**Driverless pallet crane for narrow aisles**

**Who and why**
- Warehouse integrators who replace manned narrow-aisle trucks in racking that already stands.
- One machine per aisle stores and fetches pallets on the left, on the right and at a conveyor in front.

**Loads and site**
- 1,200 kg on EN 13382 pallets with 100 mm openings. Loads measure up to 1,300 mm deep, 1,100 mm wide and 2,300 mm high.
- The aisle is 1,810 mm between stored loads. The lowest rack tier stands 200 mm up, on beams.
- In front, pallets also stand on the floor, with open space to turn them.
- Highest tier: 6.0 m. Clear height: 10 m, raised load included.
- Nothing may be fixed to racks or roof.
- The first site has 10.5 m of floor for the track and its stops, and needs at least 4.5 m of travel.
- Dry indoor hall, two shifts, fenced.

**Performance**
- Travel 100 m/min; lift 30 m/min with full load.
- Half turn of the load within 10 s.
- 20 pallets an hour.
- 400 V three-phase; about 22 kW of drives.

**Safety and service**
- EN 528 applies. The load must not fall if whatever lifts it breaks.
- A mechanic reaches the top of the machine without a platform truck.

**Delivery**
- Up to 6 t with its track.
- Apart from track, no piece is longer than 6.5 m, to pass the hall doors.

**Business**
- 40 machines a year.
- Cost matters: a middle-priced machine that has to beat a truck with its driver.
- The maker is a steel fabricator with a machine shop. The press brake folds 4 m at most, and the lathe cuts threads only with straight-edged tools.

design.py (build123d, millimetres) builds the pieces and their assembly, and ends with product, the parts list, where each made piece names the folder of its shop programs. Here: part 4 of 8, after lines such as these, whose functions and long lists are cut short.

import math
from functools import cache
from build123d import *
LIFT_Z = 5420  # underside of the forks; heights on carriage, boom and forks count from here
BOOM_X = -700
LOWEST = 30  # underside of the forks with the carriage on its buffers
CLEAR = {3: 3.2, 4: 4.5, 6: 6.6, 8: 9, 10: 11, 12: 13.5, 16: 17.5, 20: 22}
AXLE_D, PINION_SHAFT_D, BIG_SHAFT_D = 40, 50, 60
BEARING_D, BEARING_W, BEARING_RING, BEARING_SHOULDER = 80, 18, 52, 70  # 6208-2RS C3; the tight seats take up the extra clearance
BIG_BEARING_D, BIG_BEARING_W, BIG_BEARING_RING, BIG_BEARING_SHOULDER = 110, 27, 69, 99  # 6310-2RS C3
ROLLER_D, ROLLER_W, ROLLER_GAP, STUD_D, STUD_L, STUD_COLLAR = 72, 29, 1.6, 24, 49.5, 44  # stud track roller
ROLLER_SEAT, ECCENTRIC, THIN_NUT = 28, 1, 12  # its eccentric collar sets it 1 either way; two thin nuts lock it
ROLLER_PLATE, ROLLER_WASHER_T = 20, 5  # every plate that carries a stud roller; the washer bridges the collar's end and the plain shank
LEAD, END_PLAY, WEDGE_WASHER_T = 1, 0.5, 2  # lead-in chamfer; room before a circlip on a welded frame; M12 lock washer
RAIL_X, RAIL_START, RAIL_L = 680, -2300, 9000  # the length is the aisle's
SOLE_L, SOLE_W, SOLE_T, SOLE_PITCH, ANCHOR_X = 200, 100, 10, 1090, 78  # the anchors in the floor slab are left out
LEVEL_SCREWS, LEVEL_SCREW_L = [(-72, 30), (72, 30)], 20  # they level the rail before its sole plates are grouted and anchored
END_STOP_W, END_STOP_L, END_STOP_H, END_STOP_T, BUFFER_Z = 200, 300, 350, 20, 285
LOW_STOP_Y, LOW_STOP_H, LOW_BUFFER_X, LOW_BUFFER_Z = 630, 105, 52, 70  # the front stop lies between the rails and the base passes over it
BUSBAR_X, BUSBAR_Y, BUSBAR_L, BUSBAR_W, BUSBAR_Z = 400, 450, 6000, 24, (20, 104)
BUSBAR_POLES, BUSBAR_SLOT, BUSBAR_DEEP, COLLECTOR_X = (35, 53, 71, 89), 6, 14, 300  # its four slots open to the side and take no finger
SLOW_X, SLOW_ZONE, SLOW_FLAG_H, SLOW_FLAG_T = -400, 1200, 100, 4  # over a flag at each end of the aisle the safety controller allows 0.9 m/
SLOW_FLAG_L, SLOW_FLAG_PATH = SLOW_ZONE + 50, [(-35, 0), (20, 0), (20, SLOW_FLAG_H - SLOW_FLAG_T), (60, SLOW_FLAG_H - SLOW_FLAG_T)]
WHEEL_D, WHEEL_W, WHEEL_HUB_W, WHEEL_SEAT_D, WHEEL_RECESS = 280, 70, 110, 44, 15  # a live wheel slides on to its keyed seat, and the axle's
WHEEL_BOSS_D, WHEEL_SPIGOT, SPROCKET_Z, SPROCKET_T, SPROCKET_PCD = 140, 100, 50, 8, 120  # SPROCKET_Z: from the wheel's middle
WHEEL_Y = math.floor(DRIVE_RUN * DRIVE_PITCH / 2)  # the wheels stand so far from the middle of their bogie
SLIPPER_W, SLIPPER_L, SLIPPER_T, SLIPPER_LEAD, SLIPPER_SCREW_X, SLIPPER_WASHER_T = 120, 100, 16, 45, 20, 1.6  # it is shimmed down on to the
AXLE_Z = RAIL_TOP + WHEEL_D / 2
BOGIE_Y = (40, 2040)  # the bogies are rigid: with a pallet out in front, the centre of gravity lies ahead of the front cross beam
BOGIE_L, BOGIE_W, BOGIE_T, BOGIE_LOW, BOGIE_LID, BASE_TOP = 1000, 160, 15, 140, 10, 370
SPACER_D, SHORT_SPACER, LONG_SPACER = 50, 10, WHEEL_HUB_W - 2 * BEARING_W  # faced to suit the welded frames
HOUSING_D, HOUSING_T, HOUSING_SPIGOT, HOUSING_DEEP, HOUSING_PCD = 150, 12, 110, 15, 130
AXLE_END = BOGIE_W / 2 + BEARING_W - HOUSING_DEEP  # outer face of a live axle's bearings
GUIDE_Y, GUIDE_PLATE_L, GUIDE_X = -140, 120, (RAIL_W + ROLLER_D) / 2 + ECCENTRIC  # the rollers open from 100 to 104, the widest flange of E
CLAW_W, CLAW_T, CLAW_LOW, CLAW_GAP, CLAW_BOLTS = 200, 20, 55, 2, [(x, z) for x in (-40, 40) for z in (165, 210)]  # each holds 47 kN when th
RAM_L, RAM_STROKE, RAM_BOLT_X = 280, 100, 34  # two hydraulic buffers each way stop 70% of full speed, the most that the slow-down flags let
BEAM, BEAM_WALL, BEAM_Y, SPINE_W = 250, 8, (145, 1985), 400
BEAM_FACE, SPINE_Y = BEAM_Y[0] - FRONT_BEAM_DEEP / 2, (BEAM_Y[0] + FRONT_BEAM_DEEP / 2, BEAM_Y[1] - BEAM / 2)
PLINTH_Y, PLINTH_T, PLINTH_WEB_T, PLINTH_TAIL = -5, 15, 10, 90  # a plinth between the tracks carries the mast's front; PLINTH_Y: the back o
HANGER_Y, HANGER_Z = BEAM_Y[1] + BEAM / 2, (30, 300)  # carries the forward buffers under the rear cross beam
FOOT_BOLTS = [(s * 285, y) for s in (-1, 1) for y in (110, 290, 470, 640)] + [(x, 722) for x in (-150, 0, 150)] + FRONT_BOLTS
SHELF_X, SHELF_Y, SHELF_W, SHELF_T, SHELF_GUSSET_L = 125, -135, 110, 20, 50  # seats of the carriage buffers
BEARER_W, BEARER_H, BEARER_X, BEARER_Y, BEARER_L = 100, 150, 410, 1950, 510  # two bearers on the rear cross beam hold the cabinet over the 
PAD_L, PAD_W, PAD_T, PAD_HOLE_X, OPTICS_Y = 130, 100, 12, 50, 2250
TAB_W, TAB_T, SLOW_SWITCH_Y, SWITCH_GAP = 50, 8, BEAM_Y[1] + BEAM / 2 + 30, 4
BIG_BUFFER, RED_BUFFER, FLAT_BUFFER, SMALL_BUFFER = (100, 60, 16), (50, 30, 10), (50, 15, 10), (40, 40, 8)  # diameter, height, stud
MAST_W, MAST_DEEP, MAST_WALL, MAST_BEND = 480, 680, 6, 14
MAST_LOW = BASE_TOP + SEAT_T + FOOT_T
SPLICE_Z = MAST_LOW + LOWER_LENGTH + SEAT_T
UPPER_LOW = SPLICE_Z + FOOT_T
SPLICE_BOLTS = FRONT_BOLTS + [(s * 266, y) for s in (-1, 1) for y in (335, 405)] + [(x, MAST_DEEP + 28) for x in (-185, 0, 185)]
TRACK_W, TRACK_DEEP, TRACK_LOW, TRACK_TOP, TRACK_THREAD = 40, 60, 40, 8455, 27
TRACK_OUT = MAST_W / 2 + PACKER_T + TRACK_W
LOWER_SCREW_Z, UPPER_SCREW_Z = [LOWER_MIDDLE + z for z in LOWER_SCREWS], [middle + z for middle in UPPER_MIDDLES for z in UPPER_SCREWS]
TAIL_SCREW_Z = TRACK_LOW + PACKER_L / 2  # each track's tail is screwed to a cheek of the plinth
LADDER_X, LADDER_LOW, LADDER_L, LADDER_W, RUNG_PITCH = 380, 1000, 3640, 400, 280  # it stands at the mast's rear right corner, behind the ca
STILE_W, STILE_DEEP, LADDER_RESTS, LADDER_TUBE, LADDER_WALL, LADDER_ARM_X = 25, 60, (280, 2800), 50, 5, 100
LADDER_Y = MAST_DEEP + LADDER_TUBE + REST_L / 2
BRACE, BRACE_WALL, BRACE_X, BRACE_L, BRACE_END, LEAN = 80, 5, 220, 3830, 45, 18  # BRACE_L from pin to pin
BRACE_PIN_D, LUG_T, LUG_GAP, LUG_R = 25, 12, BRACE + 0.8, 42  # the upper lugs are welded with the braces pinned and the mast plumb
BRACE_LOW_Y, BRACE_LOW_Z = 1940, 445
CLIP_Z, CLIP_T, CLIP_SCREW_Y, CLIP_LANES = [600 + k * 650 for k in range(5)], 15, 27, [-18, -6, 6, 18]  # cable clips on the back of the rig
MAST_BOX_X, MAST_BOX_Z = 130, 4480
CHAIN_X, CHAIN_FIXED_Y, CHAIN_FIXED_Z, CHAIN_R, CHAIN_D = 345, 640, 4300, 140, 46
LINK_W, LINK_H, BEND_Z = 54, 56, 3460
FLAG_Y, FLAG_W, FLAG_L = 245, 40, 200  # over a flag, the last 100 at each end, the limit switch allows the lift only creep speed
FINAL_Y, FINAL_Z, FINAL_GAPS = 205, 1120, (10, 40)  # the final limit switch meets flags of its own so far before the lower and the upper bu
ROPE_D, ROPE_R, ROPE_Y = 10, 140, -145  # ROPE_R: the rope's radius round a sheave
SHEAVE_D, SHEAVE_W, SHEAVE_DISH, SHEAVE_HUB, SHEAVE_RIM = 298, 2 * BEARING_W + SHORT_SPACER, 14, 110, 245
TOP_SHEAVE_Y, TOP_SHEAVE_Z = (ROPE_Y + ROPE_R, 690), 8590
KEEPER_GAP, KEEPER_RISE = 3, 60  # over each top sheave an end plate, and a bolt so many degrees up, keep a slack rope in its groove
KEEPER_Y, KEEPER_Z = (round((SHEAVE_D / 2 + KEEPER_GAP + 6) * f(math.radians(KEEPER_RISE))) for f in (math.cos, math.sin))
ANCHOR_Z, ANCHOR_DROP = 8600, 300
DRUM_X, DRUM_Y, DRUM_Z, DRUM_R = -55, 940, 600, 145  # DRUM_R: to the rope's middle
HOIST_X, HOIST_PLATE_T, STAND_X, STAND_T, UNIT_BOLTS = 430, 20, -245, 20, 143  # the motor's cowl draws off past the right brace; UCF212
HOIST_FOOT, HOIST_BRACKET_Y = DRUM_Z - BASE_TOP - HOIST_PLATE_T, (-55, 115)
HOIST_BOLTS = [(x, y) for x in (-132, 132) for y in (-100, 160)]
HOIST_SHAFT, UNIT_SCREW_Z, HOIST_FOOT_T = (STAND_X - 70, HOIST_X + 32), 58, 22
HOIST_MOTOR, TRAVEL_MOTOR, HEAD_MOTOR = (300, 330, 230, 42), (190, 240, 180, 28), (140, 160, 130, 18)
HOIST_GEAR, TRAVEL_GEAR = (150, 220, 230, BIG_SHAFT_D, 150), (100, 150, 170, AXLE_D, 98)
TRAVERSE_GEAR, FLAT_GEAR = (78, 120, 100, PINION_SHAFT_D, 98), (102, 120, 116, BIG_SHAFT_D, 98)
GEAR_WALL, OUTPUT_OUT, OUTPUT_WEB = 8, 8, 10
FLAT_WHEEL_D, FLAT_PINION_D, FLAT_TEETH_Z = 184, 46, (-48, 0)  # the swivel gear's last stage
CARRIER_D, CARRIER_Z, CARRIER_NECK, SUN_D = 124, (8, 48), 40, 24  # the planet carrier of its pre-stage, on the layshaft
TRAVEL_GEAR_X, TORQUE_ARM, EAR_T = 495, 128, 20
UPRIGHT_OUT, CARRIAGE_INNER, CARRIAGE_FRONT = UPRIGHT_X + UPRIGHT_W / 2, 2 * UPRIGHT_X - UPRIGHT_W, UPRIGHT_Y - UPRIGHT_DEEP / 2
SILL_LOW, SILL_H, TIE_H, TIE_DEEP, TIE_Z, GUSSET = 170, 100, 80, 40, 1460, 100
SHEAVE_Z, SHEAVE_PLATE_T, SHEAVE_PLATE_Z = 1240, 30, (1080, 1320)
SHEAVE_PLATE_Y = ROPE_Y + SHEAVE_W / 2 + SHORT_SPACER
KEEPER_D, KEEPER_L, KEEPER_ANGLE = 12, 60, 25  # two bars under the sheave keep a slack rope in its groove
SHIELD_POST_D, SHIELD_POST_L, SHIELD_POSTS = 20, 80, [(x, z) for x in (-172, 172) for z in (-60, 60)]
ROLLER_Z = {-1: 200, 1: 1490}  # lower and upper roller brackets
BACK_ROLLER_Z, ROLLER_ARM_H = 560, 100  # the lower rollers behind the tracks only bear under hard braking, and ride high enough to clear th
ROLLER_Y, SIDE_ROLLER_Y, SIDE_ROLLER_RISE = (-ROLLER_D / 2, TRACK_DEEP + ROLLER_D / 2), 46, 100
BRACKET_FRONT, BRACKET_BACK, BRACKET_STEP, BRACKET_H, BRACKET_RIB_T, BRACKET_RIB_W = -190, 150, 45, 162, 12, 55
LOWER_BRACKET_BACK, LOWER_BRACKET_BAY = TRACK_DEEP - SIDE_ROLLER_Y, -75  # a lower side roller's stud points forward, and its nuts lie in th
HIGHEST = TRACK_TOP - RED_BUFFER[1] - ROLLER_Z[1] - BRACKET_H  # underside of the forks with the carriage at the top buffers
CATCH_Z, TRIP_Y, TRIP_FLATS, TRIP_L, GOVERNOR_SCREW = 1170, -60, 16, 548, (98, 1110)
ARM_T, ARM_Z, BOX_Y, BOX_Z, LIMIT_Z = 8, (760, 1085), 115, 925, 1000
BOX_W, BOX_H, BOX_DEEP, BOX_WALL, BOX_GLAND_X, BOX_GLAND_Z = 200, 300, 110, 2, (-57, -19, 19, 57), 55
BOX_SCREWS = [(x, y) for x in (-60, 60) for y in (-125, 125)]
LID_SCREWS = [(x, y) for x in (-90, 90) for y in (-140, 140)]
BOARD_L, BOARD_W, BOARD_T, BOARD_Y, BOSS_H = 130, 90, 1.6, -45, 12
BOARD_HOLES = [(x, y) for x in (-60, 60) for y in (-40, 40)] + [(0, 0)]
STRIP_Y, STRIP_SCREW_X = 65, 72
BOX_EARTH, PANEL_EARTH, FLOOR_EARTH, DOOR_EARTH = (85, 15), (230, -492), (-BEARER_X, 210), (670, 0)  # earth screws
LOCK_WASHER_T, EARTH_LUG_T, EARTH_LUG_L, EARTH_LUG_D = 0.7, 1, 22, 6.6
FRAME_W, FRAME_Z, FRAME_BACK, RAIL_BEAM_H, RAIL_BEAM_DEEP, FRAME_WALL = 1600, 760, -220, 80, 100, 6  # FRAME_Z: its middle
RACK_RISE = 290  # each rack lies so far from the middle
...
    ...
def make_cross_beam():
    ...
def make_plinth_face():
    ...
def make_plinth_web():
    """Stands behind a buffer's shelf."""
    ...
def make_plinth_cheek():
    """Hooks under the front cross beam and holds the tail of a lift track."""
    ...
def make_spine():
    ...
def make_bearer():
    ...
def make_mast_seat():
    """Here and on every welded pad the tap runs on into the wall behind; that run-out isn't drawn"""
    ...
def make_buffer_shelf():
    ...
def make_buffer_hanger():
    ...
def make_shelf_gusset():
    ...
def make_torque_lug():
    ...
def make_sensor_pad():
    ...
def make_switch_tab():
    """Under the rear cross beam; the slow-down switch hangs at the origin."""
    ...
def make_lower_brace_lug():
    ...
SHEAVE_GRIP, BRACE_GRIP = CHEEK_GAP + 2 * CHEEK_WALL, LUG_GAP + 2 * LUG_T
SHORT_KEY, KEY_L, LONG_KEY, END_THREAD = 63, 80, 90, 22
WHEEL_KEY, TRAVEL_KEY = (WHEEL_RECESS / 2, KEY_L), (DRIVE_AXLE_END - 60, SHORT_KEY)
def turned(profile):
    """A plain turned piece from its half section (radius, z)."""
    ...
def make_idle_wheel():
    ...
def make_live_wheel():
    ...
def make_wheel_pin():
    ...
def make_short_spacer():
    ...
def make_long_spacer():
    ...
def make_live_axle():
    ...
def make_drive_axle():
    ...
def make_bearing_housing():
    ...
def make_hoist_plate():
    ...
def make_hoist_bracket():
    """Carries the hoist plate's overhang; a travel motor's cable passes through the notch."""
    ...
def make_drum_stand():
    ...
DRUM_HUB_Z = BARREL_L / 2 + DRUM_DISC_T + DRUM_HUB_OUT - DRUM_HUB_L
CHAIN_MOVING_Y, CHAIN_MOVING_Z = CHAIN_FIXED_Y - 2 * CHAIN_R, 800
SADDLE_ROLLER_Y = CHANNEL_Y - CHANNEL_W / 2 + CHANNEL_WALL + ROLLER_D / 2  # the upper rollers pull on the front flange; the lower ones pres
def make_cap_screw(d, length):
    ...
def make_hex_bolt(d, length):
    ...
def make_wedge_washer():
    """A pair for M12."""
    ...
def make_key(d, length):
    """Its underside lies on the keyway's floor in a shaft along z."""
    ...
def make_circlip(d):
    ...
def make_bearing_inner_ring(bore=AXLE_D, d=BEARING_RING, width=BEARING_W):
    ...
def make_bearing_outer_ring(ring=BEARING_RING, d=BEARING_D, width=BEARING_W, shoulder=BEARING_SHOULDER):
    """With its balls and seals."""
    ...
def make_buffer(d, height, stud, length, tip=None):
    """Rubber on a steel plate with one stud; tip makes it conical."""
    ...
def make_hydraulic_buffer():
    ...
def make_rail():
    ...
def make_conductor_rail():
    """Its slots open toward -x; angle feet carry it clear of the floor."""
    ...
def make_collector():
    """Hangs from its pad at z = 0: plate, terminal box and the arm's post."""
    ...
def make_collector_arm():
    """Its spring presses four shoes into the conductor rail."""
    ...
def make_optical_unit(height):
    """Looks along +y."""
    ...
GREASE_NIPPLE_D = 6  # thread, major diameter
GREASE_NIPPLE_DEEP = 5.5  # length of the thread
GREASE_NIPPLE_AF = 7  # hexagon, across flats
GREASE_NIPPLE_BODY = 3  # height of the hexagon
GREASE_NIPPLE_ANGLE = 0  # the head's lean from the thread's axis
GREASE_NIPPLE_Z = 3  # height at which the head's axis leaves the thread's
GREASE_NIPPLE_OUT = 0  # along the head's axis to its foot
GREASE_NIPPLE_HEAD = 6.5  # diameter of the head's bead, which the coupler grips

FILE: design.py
def make_grease_nipple_nipple():
    lean = math.radians(GREASE_NIPPLE_ANGLE)
    along = (math.sin(lean), 0, math.cos(lean))
    with BuildPart() as nipple:
        Cylinder(GREASE_NIPPLE_D / 2, GREASE_NIPPLE_DEEP, align=(Align.CENTER, Align.CENTER, Align.MAX))
        chamfer(nipple.edges().group_by(Axis.Z)[0], 0.6)
        with BuildSketch():
            RegularPolygon(GREASE_NIPPLE_AF / 2, 6, major_radius=False, rotation=30)  # a flat faces +x
        extrude(amount=GREASE_NIPPLE_BODY)
        with BuildSketch(Plane(origin=(0, 0, GREASE_NIPPLE_Z), x_dir=(along[2], 0, -along[0]), z_dir=(0, -1, 0))):  # half the head
            f = GREASE_NIPPLE_OUT
            Polygon((0, 0), (3, 0), (3, f), (2.45, f + 1.4), (2.45, f + 2.8), (GREASE_NIPPLE_HEAD / 2, f + 3.8), (GREASE_NIPPLE_HEAD / 2, f + 4.9), (1.6, f + 7.5), (0, f + 7.5), align=None)
        revolve(axis=Axis((0, 0, GREASE_NIPPLE_Z), along))
        with Locations(Plane(origin=(0, 0, GREASE_NIPPLE_Z), x_dir=(along[2], 0, -along[0]), z_dir=along).offset(GREASE_NIPPLE_OUT + 7.5)):
            Cylinder(1, 1, mode=Mode.SUBTRACT)
            with Locations((0, 0, -0.9)):
                Sphere(0.9)  # the ball that closes it
        with Locations((0, 0, -GREASE_NIPPLE_DEEP)):
            Cylinder(1.25, GREASE_NIPPLE_DEEP + GREASE_NIPPLE_Z, align=(Align.CENTER, Align.CENTER, Align.MIN), mode=Mode.SUBTRACT)
    return nipple.part


def make_proximity_switch(out):
    """M12 x 1, with its lock nut at z = 0; the barrel stands out by so much above the nut's seat."""
    with BuildPart() as switch:
        disc(12, out - 50, out)
        hexagon(17, 0, 4)
    return switch.part


def make_photo_eye():
    with BuildPart() as eye:
        with BuildSketch():
            RectangleRounded(EYE_W, EYE_H, 4)
            circles(CLEAR[4], (-EYE_SCREW_Y, 0), (EYE_SCREW_Y, 0))
        extrude(amount=25)
        disc(22, 23, 25, mode=CUT)
    return eye.part


# ================================================================ gearmotors: the output's axis is z
def motor_bore(motor):
    return 0.5 * motor[0]


@cache
def make_motor_stator(motor):
    """Finned frame with its flange at z = 0 and the terminal box on +x."""
    d, length, _, shaft = motor
    with BuildPart() as stator:
        with BuildSketch(Plane.XY.offset(0.12 * length)):
            Circle(0.43 * d)
            with PolarLocations(0.45 * d, 24):
                Rectangle(0.1 * d, 0.025 * d)
        extrude(amount=0.88 * length)
        disc(0.8 * d, 0, length)
        disc(d, 0, 0.06 * length)
        block(0.4 * d, 0.72 * d, -0.27 * d, 0.27 * d, 0.3 * length, 0.85 * length)
        block(0.72 * d, 0.76 * d, -0.29 * d, 0.29 * d, 0.28 * length, 0.87 * length)
        disc(0.17 * d, 0, 0.4 * d, Pos(0.6 * d, 0, 0.57 * length) * FRONT, Pos(0.6 * d, 0, 0.57 * length) * BACK)  # glands
        disc(motor_bore(motor) + 1, 0.12 * length, 0.88 * length, mode=CUT)
        disc(shaft + 0.1, 0, length, mode=CUT)
    return stator.part


def motor_gland(motor, side):
    """The mouth of a gland on the terminal box; z points out of it."""
    return Pos(0.6 * motor[0], side * 0.4 * motor[0], 0.57 * motor[1]) * (BACK if side > 0 else FRONT)


@cache
def make_motor_rotor(motor, nose, pinion_d, pinion_l):
    """Cage, shaft and fan; the first pinion ends nose before the flange."""
    d, length, cowl, shaft = motor
    with BuildPart() as rotor:
        disc(shaft, -nose, length + 0.92 * cowl)
        disc(motor_bore(motor), 0.12 * length + 0.1, 0.88 * length - 0.1)
        disc(pinion_d, -nose, pinion_l - nose)
        with BuildSketch(Plane.XY.offset(length + 0.76 * cowl)):
            with PolarLocations(0.2 * d, 7):
                Rectangle(0.4 * d, 3)
        extrude(amount=0.14 * cowl)
    return rotor.part


@cache
def make_motor_brake(motor):
    d, length, cowl, shaft = motor
    with BuildPart() as brake:
        disc(0.72 * d, length, length + 0.42 * cowl)
        disc(0.8 * d, length + 0.08 * cowl, length + 0.11 * cowl, mode=CUT)  # the friction disc's gap
        disc(0.6 * d, length, length + 0.42 * cowl)
        disc(shaft + 2, length, length + cowl, mode=CUT)
    return brake.part


@cache
def make_motor_encoder(motor):
    _, length, cowl, shaft = motor
    return turned(ring_profile(shaft + 0.2, shaft + 42, length + 0.42 * cowl, length + 0.7 * cowl))


@cache
def make_motor_cowl(motor, lever=False):
    d, length, cowl, _ = motor
    with BuildPart() as cover:
        add(turned([(d / 2 - 1.5, length), (d / 2, length), (d / 2, length + cowl, 0.1 * d), (0, length + cowl), (0, length + cowl - 1.5), (d / 2 - 1.5, length + cowl - 1.5, 0.1 * d - 1.5)]))
        with PolarLocations(0.25 * d, 12), Locations((0, 0, length + cowl)):
            Box(0.24 * d, 0.045 * d, 6, mode=CUT)
        if lever:  # the brake's hand release
            disc(12, d / 2 - 1, d / 2 + 110, Pos(0, 0, length + 0.3 * cowl) * RIGHT)
    return cover.part


def gear_room(gear):
    """Cuts the room for the output wheel, and the output's two bearing bores."""
    half, width, _, bore, _ = gear
    disc(2 * (half - GEAR_WALL), GEAR_WALL - width / 2, width / 2 - GEAR_WALL, mode=CUT)
    disc(bore + 20.1, -width, width, mode=CUT)


@cache
def make_gear_output(gear, wheel_d, wheel_z):
    """Hollow shaft with its wheel; the driven shaft comes in from -z and is drawn against the web by a screw."""
    _, width, _, bore, engaged = gear
    end = width / 2 + OUTPUT_OUT
    with BuildPart() as output:
        disc(bore + 20, -end, end)
        disc(bore + 24, GEAR_WALL + 0.1 - width / 2, width / 2 - GEAR_WALL - 0.1)
        disc(wheel_d, *wheel_z)
        disc(bore, -end, engaged - end, mode=CUT)
        disc(bore, engaged + OUTPUT_WEB - end, end, mode=CUT)
        disc(CLEAR[12], -end, end, mode=CUT)
        hub_keyway(bore, -end, engaged - end)
    return output.part


def output_screw(gear):
    return Pos(0, 0, gear[4] + OUTPUT_WEB - gear[1] / 2 - OUTPUT_OUT)


def bevel_case(gear, motor):
    """The motor stands on +y."""
    half, width, reach, bore, _ = gear
    with BuildPart() as case:
        with BuildSketch():
            outline(*mirrored((half, -half, 0.45 * half), (half, 0.7 * half, 20), (0.65 * half, reach - 14)))
        extrude(amount=width / 2, both=True)
        disc(motor[0], reach - 14, reach, BACK)
        for s in SIDES:
            disc(1.5 * half, s * (width / 2 - 2), s * width / 2, mode=CUT)
        disc(bore + 50, -width / 2, width / 2)
        gear_room(gear)
        disc(motor[3] + 14, 0, reach, BACK, mode=CUT)
    return case.part


def make_travel_gear_case():
    with BuildPart() as case:
        add(bevel_case(TRAVEL_GEAR, TRAVEL_MOTOR))
        with BuildSketch():
            outline((2 - TRAVEL_GEAR[0], -50), (2 - TRAVEL_GEAR[0], 50), (-TORQUE_ARM - 22, 22, 12), (-TORQUE_ARM - 22, -22, 12))
            circles(CLEAR[16], (-TORQUE_ARM, 0))
        extrude(amount=EAR_T / 2, both=True)
    return case.part


def make_hoist_gear_case():
    """Its foot lies toward +x."""
    with BuildPart() as case:
        add(bevel_case(HOIST_GEAR, HOIST_MOTOR))
        block(HOIST_GEAR[0] - 5, HOIST_FOOT, -90, 110, -100, 100)
        block(HOIST_FOOT - HOIST_FOOT_T, HOIST_FOOT, -130, 190, -152, 152)
        disc(CLEAR[16], 0, HOIST_FOOT_T, *(Pos(HOIST_FOOT, y, x) * LEFT for x, y in HOIST_BOLTS), mode=CUT)
    return case.part


TRAVERSE_SEAT = FRAME_Z + COLUMN_HALF + ROLLER_PLATE - TRAVERSE_Z  # the saddle's top, seen from the traverse gear


def make_traverse_gear_case():
    """Its torque arm lies opposite the motor and stands on the saddle's top."""
    half, width, _, _, _ = TRAVERSE_GEAR
    foot = Pos(0, -TRAVERSE_ARM)
    with BuildPart() as case:
        add(bevel_case(TRAVERSE_GEAR, HEAD_MOTOR))
        block(-16, 16, -TRAVERSE_ARM, 2 - half, -width / 2, 15 - width / 2)
        disc(32, TRAVERSE_SEAT, 15 - width / 2, foot)
        disc(CLEAR[10], TRAVERSE_SEAT, 0, foot, mode=CUT)
    return case.part


FLAT_MOTOR_Z = FLAT_GEAR[1] / 2 + 75


def make_flat_gear_case():
    """Ribbed parallel-shaft unit; the motor stands on a pre-stage over its +y end."""
    half, width, reach, _, _ = FLAT_GEAR
    ear = Vector(*FLAT_EAR)
    seat = NOSE_TOP - FLAT_GEAR_Z
    with BuildPart() as case:
        with BuildSketch():
            rectangle(2 - half, half - 2, 2 - half, reach + CARRIER_D / 2 + GEAR_WALL + 2, 14)
            with Locations((0, reach / 2 - 14)), GridLocations(0, 42, 1, 6):
                Rectangle(2 * half + 2, 4)
            with Locations((0, -half + 4)), GridLocations(50, 0, 3, 1):
                Rectangle(4, 10)
        extrude(amount=width / 2, both=True)
        disc(105, 0, FLAT_MOTOR_Z, Pos(0, reach))
        disc(HEAD_MOTOR[0], FLAT_MOTOR_Z - 25, FLAT_MOTOR_Z, Pos(0, reach))
        block(ear.X, 10 - half, ear.Y - 15, ear.Y + 15, seat, seat + 15)
        disc(30, seat, seat + 15, Pos(ear))
        disc(CLEAR[10], seat, 0, Pos(ear), mode=CUT)
        gear_room(FLAT_GEAR)
        disc(CARRIER_D + 4, GEAR_WALL - width / 2, width / 2 - GEAR_WALL, Pos(0, reach), mode=CUT)
        disc(20.1, 3 - width / 2, 0, Pos(0, reach), mode=CUT)
        disc(CARRIER_NECK + 0.1, 0, width / 2, Pos(0, reach), mode=CUT)
        disc(30, 5, FLAT_MOTOR_Z, Pos(0, reach), mode=CUT)
    return case.part


def make_layshaft():
    half = FLAT_GEAR[1] / 2
    with BuildPart() as shaft:
        disc(20, 3.1 - half, 0)
        disc(FLAT_PINION_D, *FLAT_TEETH_Z)
        disc(CARRIER_NECK, 0, half - 0.1)
        disc(CARRIER_D, *CARRIER_Z)
        disc(SUN_D + 2, CARRIER_Z[0] + 2, half, mode=CUT)
    return shaft.part


# ================================================================ electrical parts
def make_junction_box():
    """Open toward +z, with four glands at each end and bosses for the lid, a board, a terminal strip and the earth screw."""
    glands = [Pos(x, 0, BOX_GLAND_Z) * way for x in BOX_GLAND_X for way in (FRONT, BACK)]
    with BuildPart() as box:
        with BuildSketch():
            RectangleRounded(BOX_W, BOX_H, 8)
        extrude(amount=BOX_DEEP)
        disc(32, 0, BOX_H / 2 + 22, *glands)
        with BuildSketch(Plane.XY.offset(BOX_WALL)):
            RectangleRounded(BOX_W - 2 * BOX_WALL, BOX_H - 2 * BOX_WALL, 6)
            circles(18, *LID_SCREWS)
        extrude(amount=BOX_DEEP, mode=CUT)
        disc(20, 0, BOX_H, *glands, mode=CUT)
        disc(7, 0, BOSS_H, *(Pos(x, BOARD_Y + y) for x, y in BOARD_HOLES))
        disc(10, 0, BOSS_H, *(Pos(s * STRIP_SCREW_X, STRIP_Y) for s in SIDES))
        disc(14, 0, BOSS_H, Pos(*BOX_EARTH))
        disc(6, BOX_WALL, BOSS_H, Pos(*BOX_EARTH), mode=CUT)
        disc(3, BOX_WALL, BOSS_H, *(Pos(x, BOARD_Y + y) for x, y in BOARD_HOLES), mode=CUT)
        disc(4, BOX_WALL, BOSS_H, *(Pos(s * STRIP_SCREW_X, STRIP_Y) for s in SIDES), mode=CUT)
        disc(4, BOX_DEEP - 14, BOX_DEEP, *(Pos(*at) for at in LID_SCREWS), mode=CUT)
        disc(CLEAR[6], 0, BOX_WALL, *(Pos(*at) for at in BOX_SCREWS), mode=CUT)
    return box.part


def make_junction_lid():
    with BuildPart() as lid:
        with BuildSketch():
            RectangleRounded(BOX_W, BOX_H, 8)
            circles(CLEAR[4], *LID_SCREWS)
        extrude(amount=4)
    return lid.part


def make_terminal_strip():
    with BuildPart() as strip:
        block(-80, 80, -12, 12, 0, 4)
        with Locations((0, 0, 4)), GridLocations(8, 0, 16, 1):
            Box(7.4, 44, 42, align=STANDING)
        disc(CLEAR[4], 0, 4, *(Pos(s * STRIP_SCREW_X, 0) for s in SIDES), mode=CUT)
    return strip.part


@cache
def make_inverter(width, height, depth):
    """Heat sink at the back, keypad in front, a lug at each end."""
    with BuildPart() as inverter:
        block(-width / 2, width / 2, -height / 2, height / 2, 0, depth)
        block(-20, 20, -height / 2 - 20, height / 2 + 20, 0, 3)
        with Locations((0, 0, 8)), GridLocations(12, 0, int(width / 12) - 1, 1):
            Box(7, height, 0.3 * depth, align=STANDING, mode=CUT)
        block(-32, 32, height / 2 - 130, height / 2 - 20, depth, depth + 10)
        disc(CLEAR[6], 0, 3, *(Pos(0, s * (height / 2 + 10)) for s in SIDES), mode=CUT)
    return inverter.part


def make_din_rail():
    """EN 60715 top hat, 35 x 7.5."""
    with BuildPart() as rail:
        with BuildSketch(Plane.YZ):
            outline(*mirrored((13.5, 0), (13.5, 6.5), (17.5, 6.5), (17.5, 7.5), (12.5, 7.5), (12.5, 1)))
        extrude(amount=DIN_L / 2, both=True)
        disc(CLEAR[6], 0, 1, *(Pos(s * DIN_SCREW_X, 0) for s in SIDES), mode=CUT)
    return rail.part


@cache
def make_din_device(width, height, depth):
    """Two springy hooks snap over the lips of a top-hat rail; its terminals lie on the shoulders."""
    with BuildPart() as device:
        with BuildSketch(Plane.YZ):
            outline(*mirrored((17.5, 7.5), (17.5, 6.5), (16.9, 6.5), (18, 3), (19, 3), (19, 22), (21, 22), (21, 3), (height / 2, 3), (height / 2, 0.7 * depth), (0.3 * height, 0.7 * depth), (0.3 * height, depth)))
        extrude(amount=width / 2, both=True)
    return device.part


@cache
def make_vent(depth):
    """Louvred frame that snaps into the side wall; a fan lies in the deeper one."""
    half = VENT / 2 - 0.1
    with BuildPart() as vent:
        block(-75, 75, -75, 75, 0, 10)
        block(-half, half, -half, half, -depth, 0)
        for s in SIDES:
            block(-15, 15, s * half, s * (half + 0.6), -CABINET_T - 2, -CABINET_T)
        block(2 - half, half - 2, 2 - half, half - 2, -depth, 0, CUT)
        with GridLocations(0, 14, 1, 8):
            Box(116, 8, 10, align=STANDING, mode=CUT)
        if depth > 30:
            disc(45, -depth, -12)
            with Locations((0, 0, -depth)), PolarLocations(0, 2, 45, 180):
                Box(VENT * 1.36, 8, 3, align=STANDING)
    return vent.part


def make_brake_resistor():
    with BuildPart() as resistor:
        block(-150, 150, -250, 250, 0, 240)
        block(-130, 130, -280, 280, 0, 2)
        with Locations((0, 0, 238)), GridLocations(0, 24, 1, 17):
            Box(240, 8, 2, align=STANDING, mode=CUT)
        disc(CLEAR[6] + 1, 0, 2, *(Pos(*at) for at in RESISTOR_SCREWS), mode=CUT)
    return resistor.part


def make_cable_gland(d, flats, height):
    bore, cap = d - 6, flats / 2 - 0.5
    with BuildPart() as gland:
        add(turned([(bore / 2, -10), (d / 2, -10), (d / 2, 0), (cap, 0), (cap, height - 6), (bore / 2 + 1.5, height), (bore / 2, height)]))
        hexagon(flats, 0, 7)
        disc(bore, -10, height, mode=CUT)
    return gland.part


def make_control_collar(d):
    """Bezel and threaded neck of a 22 mm panel control."""
    return turned([(6.05, -14), (11, -14), (11, 0), (d / 2, 0), (d / 2, 10, 2), (6.05, 10)])


def make_control_block(width, depth):
    """Screws on to the neck from inside the panel."""
    with BuildPart() as contacts:
        block(-width / 2, width / 2, -width / 2, width / 2, -depth, -10)
        disc(30, -10, 0)
        disc(22, -20, 0, mode=CUT)
    return contacts.part


def make_stop_button():
    return turned([(0, -8), (6, -8), (6, 15), (14, 15), (14, 24), (20, 24), (20, 36, 8), (0, 36)])


def make_switch_knob():
    with BuildPart() as knob:
        disc(12, -8, 10)
        disc(42, 10, 16)
        block(-7, 7, -28, 28, 16, 36)
    return knob.part


def make_signal_lamp():
    return turned([(0, -40), (10, -40), (10, -14), (11, -14), (11, 0), (14.5, 0), (14.5, 16, 6), (0, 16)])


# ================================================================ where things stand
def each(frames, *places):
    """Every place in every frame."""
    return [frame * place for frame in frames for place in places]


def flipped(side, end):
    """Turns a flat piece drawn for the upper right corner to any of the four."""
    return {(1, 1): UP, (-1, 1): Rot(0, 0, 180), (1, -1): DOWN, (-1, -1): Rot(0, 180, 0)}[side, end]


def eccentric(seat, turn=0):
    """Where a roller stands in its seat, with its eccentric collar turned by so many degrees."""
    return seat * Rot(0, 0, turn) * Pos(ECCENTRIC, 0)


TURNED = Rot(0, 0, 180)
RAIL_END = RAIL_START + RAIL_L
SOLES = [Pos(s * RAIL_X, RAIL_START + 140 + k * SOLE_PITCH) for s in SIDES for k in range(9)]
END_STOPS, LOW_STOP = [Pos(s * RAIL_X, RAIL_END) for s in SIDES], Pos(0, LOW_STOP_Y) * TURNED
TRAVEL = [LOW_STOP_Y + RAM_L - HANGER_Y, RAIL_END - BOGIE_Y[1] - BOGIE_L / 2 - BOGIE_T - RAM_L]
SLOW_FLAGS = [Pos(SLOW_X + SLOW_FLAG_PATH[-1][0] - 20, SLOW_SWITCH_Y + end + s * (SLOW_FLAG_L / 2 - SLOW_ZONE)) * Rot(0, 0, 90) for s, end in zip(SIDES, TRAVEL)]
SLOW_SWITCH, SLOW_SWITCH_IN = Pos(SLOW_X, SLOW_SWITCH_Y, BASE_TOP - BEAM), BASE_TOP - BEAM - SLOW_FLAG_H - SWITCH_GAP

BOGIES = [Pos(s * RAIL_X, y) * way for y, way in zip(BOGIE_Y, (UP, TURNED)) for s in SIDES]
BOGIE_ENDS = each(BOGIES, Pos(0, -BOGIE_L / 2))
INNER_SIDES, OUTER_SIDES = ([Pos(e * s * (BOGIE_W - BOGIE_T) / 2, 0) * bogie for s, bogie in zip(2 * SIDES, BOGIES)] for e in SIDES)
BOGIE_WEBS = [Pos(s * RAIL_X, y) * flipped(-s, 1) for y in BEAM_Y for s in SIDES]
RAMS = [*each(BOGIE_ENDS[2:], Pos(0, -BOGIE_T, BUFFER_Z) * FRONT), *(Pos(s * LOW_BUFFER_X, HANGER_Y, LOW_BUFFER_Z) * FRONT for s in SIDES)]
CLAW_SEATS = each(BOGIE_ENDS, *(Pos(x, -BOGIE_T - CLAW_T, z) * FRONT for x, z in CLAW_BOLTS))
IDLERS = [Pos(s * RAIL_X, y, AXLE_Z) * INWARD[s] for y in (BOGIE_Y[0] - WHEEL_Y, BOGIE_Y[1] + WHEEL_Y) for s in SIDES]
DRIVERS = [Pos(s * RAIL_X, BOGIE_Y[0] + WHEEL_Y, AXLE_Z) * INWARD[s] for s in SIDES]
RUNNERS = [Pos(s * RAIL_X, BOGIE_Y[1] - WHEEL_Y, AXLE_Z) * INWARD[s] for s in SIDES]
AXLES = DRIVERS + RUNNERS
CHAINED, DRIVE_CHAINS = IDLERS[:2] + DRIVERS, [Pos(s * RAIL_X, BOGIE_Y[0], AXLE_Z) * INWARD[s] * Pos(0, 0, SPROCKET_Z) for s in SIDES]
SLIPPERS, WHEEL_COVERS = each(BOGIES[:2], Pos(0, 0, BASE_TOP - BOGIE_LID - SLIPPER_T / 2)), each(BOGIES, *(Pos(0, s * WHEEL_Y, BASE_TOP) for s in SIDES))
SLIPPER_SEATS = each(SLIPPERS, *(Pos(s * SLIPPER_SCREW_X, 0, -SLIPPER_T / 2) * DOWN for s in SIDES))
GUIDE_PLATES = each(BOGIES[1::2], Pos(0, GUIDE_Y, BOGIE_LOW))
GUIDE_ROLLERS = each(GUIDE_PLATES, *(eccentric(Pos(s * GUIDE_X, 0, -ROLLER_PLATE) * DOWN, 180 * (s > 0)) for s in SIDES))
TRAVEL_CASES = [Pos(s * TRAVEL_GEAR_X, BOGIE_Y[0] + WHEEL_Y, AXLE_Z) * Plane.YZ.location for s in SIDES]
TRAVEL_OUTPUTS = each(DRIVERS, Pos(0, 0, RAIL_X - TRAVEL_GEAR_X))
TRAVEL_MOTORS = each(TRAVEL_CASES, Pos(0, TRAVEL_GEAR[2]) * BACK)
OPTICS = [Pos(s * (RAIL_X - BOGIE_W / 2 - PAD_L / 2), OPTICS_Y, BASE_TOP - BOGIE_LID) for s in SIDES]
COLLECTOR = Pos(COLLECTOR_X, BEAM_Y[1], BASE_TOP - BEAM - PAD_T)
SHELF_Z = LOWEST + SILL_LOW - BIG_BUFFER[1]
BRACES = [Pos(s * BRACE_X, BRACE_LOW_Y, BRACE_LOW_Z) * Rot(LEAN, 0, 0) for s in SIDES]
CLIPS = [BRACES[1] * Pos(0, BRACE / 2, z) * BACK * Rot(0, 0, 90) for z in CLIP_Z]
TRACKS = [Pos(s * (TRACK_OUT - TRACK_W / 2), TRACK_DEEP / 2, SPLICE_Z) * flipped(s, 1) for s in SIDES]
PACKERS = [Pos(s * MAST_W / 2, TRACK_DEEP / 2, z) * OUTWARD[s] for z in LOWER_SCREW_Z + UPPER_SCREW_Z for s in SIDES]
TAIL_PACKERS = [Pos(s * MAST_W / 2, TRACK_DEEP / 2, TAIL_SCREW_Z) * OUTWARD[s] for s in SIDES]
MAST_BOLTS = [Pos(*at, MAST_LOW) for at in FOOT_BOLTS] + [Pos(*at, UPPER_LOW) for at in SPLICE_BOLTS]
FLAGS = [(FLAG_Y, LOWEST + LIMIT_Z), (FINAL_Y, LOWEST + FINAL_GAPS[0] + FINAL_Z - FLAG_L / 2), (FLAG_Y, HIGHEST + LIMIT_Z), (FINAL_Y, HIGHEST - FINAL_GAPS[1] + FINAL_Z + FLAG_L / 2)]
LADDERS = [Pos(LADDER_X, LADDER_Y, LADDER_LOW + k * LADDER_L) for k in (0, 1)]
RESTS = each(LADDERS, *(Pos(-LADDER_TUBE / 2, 0, z) for z in LADDER_RESTS))
BRACE_PINS = [brace * Pos(head * BRACE_GRIP / 2, 0, z) * INWARD[head] for s, brace in zip(SIDES, BRACES) for z, head in ((0, -s), (BRACE_L, s))]
ANCHOR = Pos(ROPE_R, ROPE_Y, ANCHOR_Z)
ANCHOR_PIN = ANCHOR * Pos(BRACE_GRIP / 2, 0) * LEFT
LUG_X = (LUG_GAP + LUG_T) / 2
TOP_SHEAVES = [Pos(-ROPE_R, y, TOP_SHEAVE_Z) * RIGHT for y in TOP_SHEAVE_Y]
KEEPER_BOLTS = [Pos(-ROPE_R, y + s * KEEPER_Y, TOP_SHEAVE_Z + KEEPER_Z) for s, y in zip(SIDES, TOP_SHEAVE_Y)]
MAST_BOX = Pos(MAST_BOX_X, MAST_DEEP + PAD_T, MAST_BOX_Z) * BACK * TURNED
CHAIN_FIXED, CHAIN_MOUTH = Pos(CHAIN_X, MAST_DEEP, CHAIN_FIXED_Z) * FRONT, (0, -60, 40)
CHAIN_BEND = Pos(CHAIN_X, CHAIN_FIXED_Y - CHAIN_R, BEND_Z) * Rot(0, 0, 90)

HOIST = Pos(0, DRUM_Y, DRUM_Z) * RIGHT  # z along the drum's shaft
DRUM = HOIST * Pos(0, 0, DRUM_X)
BARREL_AT = DRUM * DOWN  # the rope is clamped at the end next to the gearbox
DRUM_HUBS = [DRUM * ENDWARD[e] * Pos(0, 0, DRUM_HUB_Z) for e in SIDES]
HOIST_CASE = HOIST * Pos(0, 0, HOIST_X)
HOIST_ENGINE = HOIST_CASE * Pos(0, HOIST_GEAR[2]) * BACK * TURNED
BEARING_UNIT = Pos(STAND_X, DRUM_Y, DRUM_Z) * LEFT

CABINET = Pos(0, CABINET_Y, BASE_TOP + BEARER_H)
DOOR_FACE = CABINET * Pos(0, CABINET_DEEP + DOOR_FRAME_T)
DOORS = [DOOR_FACE * Pos(0, 0, CABINET_H / 2) * BACK * flipped(s, 1) for s in SIDES]
HINGES = {s: [DOOR_FACE * Pos(s * (DOOR_X[1] + HINGE_OFF), HINGE_OFF, z) for z in HINGE_Z] for s in SIDES}
LOCKS = each(DOORS, *(Pos(LOCK_X, s * LOCK_Y, DOOR_DEEP) for s in SIDES))
DOOR_STUDS = [door * Pos(*DOOR_EARTH, DOOR_DEEP - CABINET_T) * flipped(-s, -1) for s, door in zip(SIDES, DOORS)]

DOOR_NAMES, LOCK_NAMES = ["left door", "right door"], [f"door lock {k + 1}" for k in range(len(LOCKS))]
CABINET_WALL = CABINET * WALL
PANEL = CABINET_WALL * Pos(0, PANEL_S, CABINET_T + STANDOFF_L + PANEL_T)  # the face of the mounting plate
VENTS = [[CABINET * Pos(s * CABINET_W / 2, *at) * OUTWARD[s] * Rot(0, 0, 90) for s in SIDES] for at in VENT_AT]
STOP, MAIN_SWITCH, LAMP = (CABINET * Pos(CABINET_W / 2, *at) * RIGHT for at in (STOP_AT, SWITCH_AT, LAMP_AT))
GLANDS, THIN_GLANDS = ([CABINET_WALL * Pos(*at) * DOWN for k, at in enumerate(GLAND_AT) if (k in SMALL_GLANDS) == small] for small in (False, True))
RESISTOR = CABINET_WALL * Pos(0, RESISTOR_S, -RESISTOR_GAP) * DOWN
# rail, place, width, height, depth
DEVICES = {"Circuit breaker": (0, -220, 54, 85, 75), "Control breaker": (1, -135, 36, 85, 75), "Contactor": (0, -140, 55, 85, 100), "Second contactor": (0, -70, 55, 85, 100), "Terminal row": (0, 120, 240, 60, 50),
           "Power supply": (1, -200, 80, 125, 125), "Controller": (1, 0, 220, 100, 90), "Safety controller": (1, 180, 68, 100, 115)}
DEVICE_AT = {name: PANEL * Pos(x, DIN_S[rail]) for name, (rail, x, *_) in DEVICES.items()}

LIFT = Pos(0, 0, LIFT_Z)
CORNERS = [(s, e) for s in SIDES for e in SIDES]
BRACKETS = {(s, e): LIFT * Pos(s * UPRIGHT_OUT, 0, ROLLER_Z[e]) for s, e in CORNERS}
ROLLER_ARMS = {s: LIFT * Pos(s * UPRIGHT_OUT, 0, BACK_ROLLER_Z) for s in SIDES}
BRACKET_RIB_Z = (BRACKET_STEP - BRACKET_RIB_T / 2, BRACKET_H - BRACKET_RIB_T / 2)
SIDE_ROLLER_SEAT = {-1: Pos(0, LOWER_BRACKET_BACK) * BACK, 1: Pos(0, SIDE_ROLLER_Y) * FRONT}
FRONT_ROLLERS = [eccentric(BRACKETS[s, e] * Pos(0, ROLLER_Y[0]) * INWARD[s]) for s, e in CORNERS]
BACK_ROLLERS = [eccentric((BRACKETS[s, e] if e > 0 else ROLLER_ARMS[s]) * Pos(0, ROLLER_Y[1]) * INWARD[s]) for s, e in CORNERS]
SIDE_ROLLERS = [eccentric(LIFT * Pos(s * (TRACK_OUT + ROLLER_D / 2), 0, ROLLER_Z[e] + e * SIDE_ROLLER_RISE) * SIDE_ROLLER_SEAT[e], 90) for s, e in CORNERS]
CARRIAGE_SHEAVE = LIFT * Pos(0, ROPE_Y, SHEAVE_Z) * BACK
KEEPERS = [LIFT * Pos(0, SHEAVE_PLATE_Y, SHEAVE_Z) * Rot(0, s * KEEPER_ANGLE, 0) * Pos(0, 0, -(SHEAVE_D + KEEPER_D) / 2 - KEEPER_GAP) * FRONT for s in SIDES]
SHIELD = LIFT * Pos(0, SHEAVE_PLATE_Y - SHIELD_POST_L, SHEAVE_Z) * FRONT
SHEAVES = [*TOP_SHEAVES, CARRIAGE_SHEAVE]
SHEAVE_PINS = [*each(TOP_SHEAVES, Pos(0, 0, -SHEAVE_GRIP / 2)), CARRIAGE_SHEAVE * Pos(0, 0, -SHEAVE_W / 2)]
GOVERNOR = LIFT * Pos(0, SHEAVE_PLATE_Y + SHEAVE_PLATE_T, CATCH_Z)
CARRIAGE_BOX = LIFT * Pos(UPRIGHT_OUT + ARM_T, BOX_Y, BOX_Z) * Plane.YZ.location
BOXES = [MAST_BOX, CARRIAGE_BOX]
EARTHS = [PANEL * Pos(*PANEL_EARTH), *each(BOXES, Pos(*BOX_EARTH, BOSS_H) * Rot(0, 0, 90)), CABINET * Pos(*FLOOR_EARTH, CABINET_T) * TURNED, *DOOR_STUDS]
EARTH_ON, ON_LUG = ["base", "base", "carriage", "base", *DOOR_NAMES], Pos(0, 0, LOCK_WASHER_T + EARTH_LUG_T)
BOARD = CARRIAGE_BOX * Pos(0, BOARD_Y, BOSS_H)
CHAIN_MOVING = LIFT * Pos(UPRIGHT_OUT + ARM_T, CHAIN_MOVING_Y, CHAIN_MOVING_Z) * Plane.YZ.location
LIMIT_SWITCH, FINAL_SWITCH = (LIFT * Pos(UPRIGHT_OUT + ARM_T, *at) * RIGHT for at in ((FLAG_Y, LIMIT_Z), (FINAL_Y, FINAL_Z)))

FRAME = LIFT * Pos(0, 0, FRAME_Z)
POST_Y = FRAME_BACK - POST_DEEP / 2
FRAME_ENDS = [FRAME * Pos(s * (FRAME_W + END_PLATE_T) / 2, 0) for s in SIDES]
RACKS = [FRAME * Pos(0, PINION_Y + PITCH_R, e * RACK_RISE) for e in SIDES]

BOOM = LIFT * Pos(BOOM_X, 0)
SADDLE = BOOM * Pos(0, 0, FRAME_Z)
SADDLE_ROLLERS = [eccentric(SADDLE * Pos(s * SADDLE_ROLLER_X, CHANNEL_Y + e * (SADDLE_ROLLER_Y - CHANNEL_Y), e * COLUMN_HALF) * ENDWARD[-e]) for s, e in CORNERS]
# the upper two are set clear of their strip and only stop the saddle lifting: the two pinions, fast on one shaft, take the moment of a load at the side as opposed thrusts in the racks
CARRY_ROLLERS = [eccentric(SADDLE * Pos(s * SADDLE_ROLLER_X, CARRY_Y, e * CARRY_Z) * BACK, 90 * (e > 0)) for s, e in CORNERS]
PINION_AXIS = BOOM * Pos(0, PINION_Y) * Rot(0, 0, 90 + math.degrees(BOOM_X / PITCH_R))  # timed to the racks
PINIONS = [PINION_AXIS * Pos(0, 0, FRAME_Z + e * RACK_RISE) * ENDWARD[e] for e in SIDES]
TRAVERSE_CASE = BOOM * Pos(0, PINION_Y, TRAVERSE_Z) * TURNED
TRAVERSE_OUTPUT = PINION_AXIS * Pos(0, 0, TRAVERSE_Z)
TRAVERSE_MOTOR = TRAVERSE_CASE * Pos(0, TRAVERSE_GEAR[2]) * BACK * Rot(0, 0, -90)
OILERS = [SADDLE * Pos(COLUMN_W / 2, PINION_Y, e * RACK_RISE) for e in SIDES]
BUMPER_BOSSES = [BOOM * Pos(s * BOOM_W / 2, *BUMPER_AT) * OUTWARD[s] for s in SIDES]
LOOP_ENDS = [LIFT * Pos(LOOP_FIXED_X, LOOP_Y, TRAY_Z) * TURNED, BOOM * Pos(LOOP_MOVING_X, LOOP_Y, DRIVER_Z + LOOP_H / 2) * DOWN * TURNED]
LOOP_BEND = LIFT * Pos(LOOP_X, LOOP_Y, TRAY_LINE + LOOP_R) * LEFT

SWIVEL = BOOM * Pos(0, SWIVEL_Y)
BLOCKS = [SWIVEL * Pos(0, 0, BLOCK_Z[e]) * flipped(e, e) for e in SIDES]
THRUST = SWIVEL * Pos(0, 0, FORK_LUG_Z[1] - THRUST_H)
FORK_LUGS = [SWIVEL * Pos(0, 0, FORK_LUG_Z[e]) * ENDWARD[e] for e in SIDES]
FORK_HUBS, SWIVEL_AXIS = each(FORK_LUGS, TURNED), SWIVEL * TURNED  # the keyways look away from the fork plate
CAMS = [SWIVEL * Pos(0, 0, z) * Rot(0, 0, 270 - 90 * k) for k, z in enumerate(CAM_Z)]
CAM_SWITCHES = [SWIVEL * Pos(0, SWITCH_Y, z) * FRONT for z in CAM_Z]
FORKS = [SWIVEL * Pos(PLATE_X + PLATE_T, s * FORK_Y) for s in SIDES]
PHOTO_EYES = [SWIVEL * Pos(PLATE_X + PLATE_T, *at) * Plane.YZ.location for at in EYES]
FLAT_CASE, FLAT_OUTPUT = each([SWIVEL, SWIVEL_AXIS], Pos(0, 0, FLAT_GEAR_Z))
LAYSHAFT = FLAT_CASE * Pos(0, FLAT_GEAR[2])
SWIVEL_MOTOR = FLAT_CASE * Pos(0, FLAT_GEAR[2], FLAT_MOTOR_Z) * Rot(0, 0, 90)

SHAFT_ENDS = [*each(TRAVEL_OUTPUTS, output_screw(TRAVEL_GEAR)), HOIST_CASE * output_screw(HOIST_GEAR), TRAVERSE_OUTPUT * output_screw(TRAVERSE_GEAR), FLAT_OUTPUT * output_screw(FLAT_GEAR)]
AXLE_HOUSINGS = each(AXLES, *(ENDWARD[e] * Pos(0, 0, BOGIE_W / 2) for e in SIDES))
SADDLE_HOUSINGS = [SADDLE * Pos(0, PINION_Y) * ENDWARD[e] * Pos(0, 0, COLUMN_HALF + ROLLER_PLATE) for e in SIDES]
IN_HOUSING, IN_SLEEVE = Pos(0, 0, BEARING_W / 2 - HOUSING_DEEP), Pos(0, 0, BIG_BEARING_W / 2 - SLEEVE_DEEP)
IN_WHEEL, IN_SHEAVE = ([Pos(0, 0, e * (width - BEARING_W) / 2) for e in SIDES] for width in (WHEEL_HUB_W, SHEAVE_W))
ROLLERS = GUIDE_ROLLERS + FRONT_ROLLERS + BACK_ROLLERS + SIDE_ROLLERS + SADDLE_ROLLERS + CARRY_ROLLERS
ROLLER_ON = ["base"] * 4 + ["carriage"] * 12 + ["boom"] * 8
IDLER_NAMES = ["left front wheel", "right front wheel", "left rear wheel", "right rear wheel"]
AXLE_NAMES = ["left drive wheel", "right drive wheel", "left running wheel", "right running wheel"]
SHAFT_NAMES = [*AXLE_NAMES[:2], "drum", "pinion", "forks"]
CHAINED_NAMES = IDLER_NAMES[:2] + AXLE_NAMES[:2]
SHEAVE_NAMES = ["front sheave", "rear sheave", "carriage sheave"]
SHEAVE_ON = ["base", "base", "carriage"]
ROTOR_NAMES = ["left travel rotor", "right travel rotor"]
ROLLER_NAMES = [f"roller {k + 1}" for k in range(len(ROLLERS))]

COPIES, BODIES = {}, {"track": []}


def copies(name, piece, body, places):
    """Places the copies of a piece and books them under their names and bodies; several bodies share the places evenly."""
    bodies = [body] if isinstance(body, str) else body
    placed = [place * piece for place in places]
    for k, copy in enumerate(placed):
        label = f"{name}-{len(COPIES.setdefault(name, {})) + 1}"
        COPIES[name][label] = copy
        BODIES.setdefault(bodies[k * len(bodies) // len(placed)], []).append(label)
    return placed


if __name__ == "__main__":
    assembly = Compound(children=[
        # track
        *copies("Sole plate", make_sole_plate(), "track", SOLES),  # Sole plate
        *copies("Levelling screw", make_hex_bolt(12, LEVEL_SCREW_L), "track", each(SOLES, *(Pos(*at, LEVEL_SCREW_L) for at in LEVEL_SCREWS))),  # Levelling screw
        *copies("Floor rail", make_rail(), "track", [Pos(s * RAIL_X, RAIL_START, SOLE_T) for s in SIDES]),  # Floor rail
        *copies("End stop foot", make_end_stop_foot(), "track", [*END_STOPS, LOW_STOP]),  # End stop foot
        *copies("End stop face", make_end_stop_face(), "track", END_STOPS),  # End stop face
        *copies("End stop rib", make_end_stop_rib(), "track", END_STOPS),  # End stop rib
        *copies("Low stop face", make_low_stop_face(), "track", [LOW_STOP]),  # Low stop face
        *copies("Conductor rail", make_conductor_rail(), "track", [Pos(BUSBAR_X, BUSBAR_Y)]),  # Conductor rail
        *copies("Slow down flag", make_slow_down_flag(), "track", SLOW_FLAGS),  # Slow down flag
        # base frame
        *copies("Front cross beam", make_front_cross_beam(), "base", [Pos(0, BEAM_Y[0], BASE_TOP - BEAM / 2)]),  # Front cross beam
        *copies("Cross beam", make_cross_beam(), "base", [Pos(0, BEAM_Y[1], BASE_TOP - BEAM / 2)]),  # Cross beam
        *copies("Plinth face", make_plinth_face(), "base", [Pos(0, PLINTH_Y, BASE_TOP - BEAM / 2)]),  # Plinth face
        *copies("Plinth web", make_plinth_web(), "base", [Pos(s * SHELF_X, 0, BASE_TOP - BEAM / 2) for s in SIDES]),  # Plinth web
        *copies("Plinth cheek", make_plinth_cheek(), "base", [Pos(s * (MAST_W - PLINTH_WEB_T) / 2, 0) for s in SIDES]),  # Plinth cheek
        *copies("Spine", make_spine(), "base", [Pos(0, sum(SPINE_Y) / 2, BASE_TOP - BEAM / 2)]),  # Spine
        *copies("Bogie side", make_bogie_side(), "base", OUTER_SIDES),  # Bogie side
        *copies("Inner bogie side", make_inner_bogie_side(), "base", INNER_SIDES),  # Inner bogie side
        *copies("Bogie lid", make_bogie_lid(), "base", each(BOGIES, Pos(0, 0, BASE_TOP))),  # Bogie lid
        *copies("Bogie web", make_bogie_web(), "base", BOGIE_WEBS),  # Bogie web
        *copies("Bogie front", make_bogie_front(), "base", BOGIE_ENDS[:2]),  # Bogie front
        *copies("Bogie rear", make_bogie_rear(), "base", BOGIE_ENDS[2:]),  # Bogie rear
        *copies("Rail sweeper", make_rail_sweeper(), "base", each(BOGIES, Pos(0, BOGIE_L / 2))),  # Rail sweeper
        *copies("Guide plate", make_guide_plate(), "base", GUIDE_PLATES),  # Guide plate
        *copies("Bearer", make_bearer(), "base", [Pos(s * BEARER_X, BEARER_Y, BASE_TOP + BEARER_H / 2) for s in SIDES]),  # Bearer
        *copies("Mast seat", make_mast_seat(), "base", [Pos(0, 0, BASE_TOP)]),  # Mast seat
        *copies("Hoist plate", make_hoist_plate(), "base", [Pos(0, DRUM_Y, BASE_TOP)]),  # Hoist plate
        *copies("Hoist bracket", make_hoist_bracket(), "base", [Pos(SPINE_W / 2, DRUM_Y + y, BASE_TOP) for y in HOIST_BRACKET_Y]),  # Hoist bracket
        *copies("Drum stand", make_drum_stand(), "base", [Pos(STAND_X, DRUM_Y, DRUM_Z)]),  # Drum stand
        *copies("Buffer shelf", make_buffer_shelf(), "base", [Pos(s * SHELF_X, SHELF_Y, SHELF_Z) for s in SIDES]),  # Buffer shelf
        *copies("Buffer hanger", make_buffer_hanger(), "base", [Pos(0, HANGER_Y)]),  # Buffer hanger
        *copies("Shelf gusset", make_shelf_gusset(), "base", [Pos(s * SHELF_X, PLINTH_Y - PLINTH_T, SHELF_Z) * Rot(0, 0, -90) for s in SIDES]),  # Shelf gusset
        *copies("Torque lug", make_torque_lug(), "base", [Pos(s * (TRAVEL_GEAR_X + EAR_T), SPINE_Y[0], AXLE_Z) for s in SIDES]),  # Torque lug
        *copies("Sensor pad", make_sensor_pad(), "base", [*OPTICS, COLLECTOR * Pos(0, 0, PAD_T)]),  # Sensor pad
        *copies("Switch tab", make_switch_tab(), "base", [SLOW_SWITCH]),  # Switch tab
        *copies("Lower brace lug", make_lower_brace_lug(), "base", [Pos(s * BRACE_X + k * LUG_X, BRACE_LOW_Y, BRACE_LOW_Z) for s, k in CORNERS]),  # Lower brace lug
        *copies("Large buffer", make_buffer(*BIG_BUFFER, SHELF_T), "base", [Pos(s * SHELF_X, SHELF_Y, SHELF_Z) for s in SIDES]),  # Large buffer
        *copies("Claw", make_claw(), "base", each(BOGIE_ENDS, Pos(0, -BOGIE_T))),  # Claw
        *copies("Wedge lock washer", make_wedge_washer(), "base", CLAW_SEATS),  # Wedge lock washer
        *copies("Claw bolt", make_hex_bolt(12, 35), "base", each(CLAW_SEATS, Pos(0, 0, WEDGE_WASHER_T))),  # Claw bolt
        *copies("Hydraulic buffer", make_hydraulic_buffer(), "base", RAMS),  # Hydraulic buffer
        *copies("Buffer screw", make_cap_screw(12, 30), "base", each(RAMS, *(Pos(s * RAM_BOLT_X, 0, BOGIE_T) for s in SIDES))),  # Buffer screw
        *copies("Rangefinder", make_optical_unit(125), "base", OPTICS[:1]),  # Rangefinder
        *copies("Data link", make_optical_unit(105), "base", OPTICS[1:]),  # Data link
        *copies("Current collector", make_collector(), "base", [COLLECTOR]),  # Current collector
        *copies("Collector arm", make_collector_arm(), "collector arm", [COLLECTOR]),  # Collector arm
        *copies("Slow down switch", make_proximity_switch(50 - SLOW_SWITCH_IN), "base", [SLOW_SWITCH]),  # Slow down switch
        *copies("Pad screw", make_cap_screw(8, 16), "base", each([*OPTICS, COLLECTOR * DOWN], *(Pos(s * PAD_HOLE_X, 0, 8) for s in SIDES))),  # Pad screw
        # wheels
        *copies("Idle wheel", make_idle_wheel(), IDLER_NAMES, IDLERS),  # Idle wheel
        *copies("Wheel pin", make_wheel_pin(), "base", each(IDLERS, Pos(0, 0, -BOGIE_W / 2))),  # Wheel pin
        *copies("Bearing outer ring", make_bearing_outer_ring(), IDLER_NAMES, each(IDLERS, *IN_WHEEL)),  # Bearing outer ring
        *copies("Bearing inner ring", make_bearing_inner_ring(), "base", each(IDLERS, *IN_WHEEL)),  # Bearing inner ring
        *copies("Long spacer", make_long_spacer(), "base", IDLERS),  # Long spacer
        *copies("Short spacer", make_short_spacer(), "base", each(IDLERS, *(Pos(0, 0, e * (WHEEL_HUB_W + SHORT_SPACER) / 2) for e in SIDES))),  # Short spacer
        *copies("Circlip", make_circlip(AXLE_D), "base", each(IDLERS, Pos(0, 0, BOGIE_W / 2 + END_PLAY))),  # Circlip
        *copies("Live wheel", make_live_wheel(), AXLE_NAMES, AXLES),  # Live wheel
        *copies("Drive axle", make_drive_axle(), AXLE_NAMES[:2], DRIVERS),  # Drive axle
        *copies("Live axle", make_live_axle(), AXLE_NAMES[2:], RUNNERS),  # Live axle
        *copies("Wheel key", make_key(WHEEL_SEAT_D, KEY_L), AXLE_NAMES, each(AXLES, Pos(0, 0, WHEEL_KEY[0]))),  # Wheel key
        *copies("Bearing housing", make_bearing_housing(), "base", AXLE_HOUSINGS),  # Bearing housing
        *copies("Bearing outer ring", make_bearing_outer_ring(), "base", each(AXLE_HOUSINGS, IN_HOUSING)),  # Bearing outer ring
        *copies("Bearing inner ring", make_bearing_inner_ring(), AXLE_NAMES, each(AXLE_HOUSINGS, IN_HOUSING)),  # Bearing inner ring
        *copies("Short spacer", make_short_spacer(), AXLE_NAMES, each(AXLES, Pos(0, 0, (WHEEL_HUB_W + SHORT_SPACER) / 2))),  # Short spacer
        *copies("Circlip", make_circlip(AXLE_D), AXLE_NAMES, each(AXLES, *(ENDWARD[e] * Pos(0, 0, AXLE_END + END_PLAY) for e in SIDES))),  # Circlip
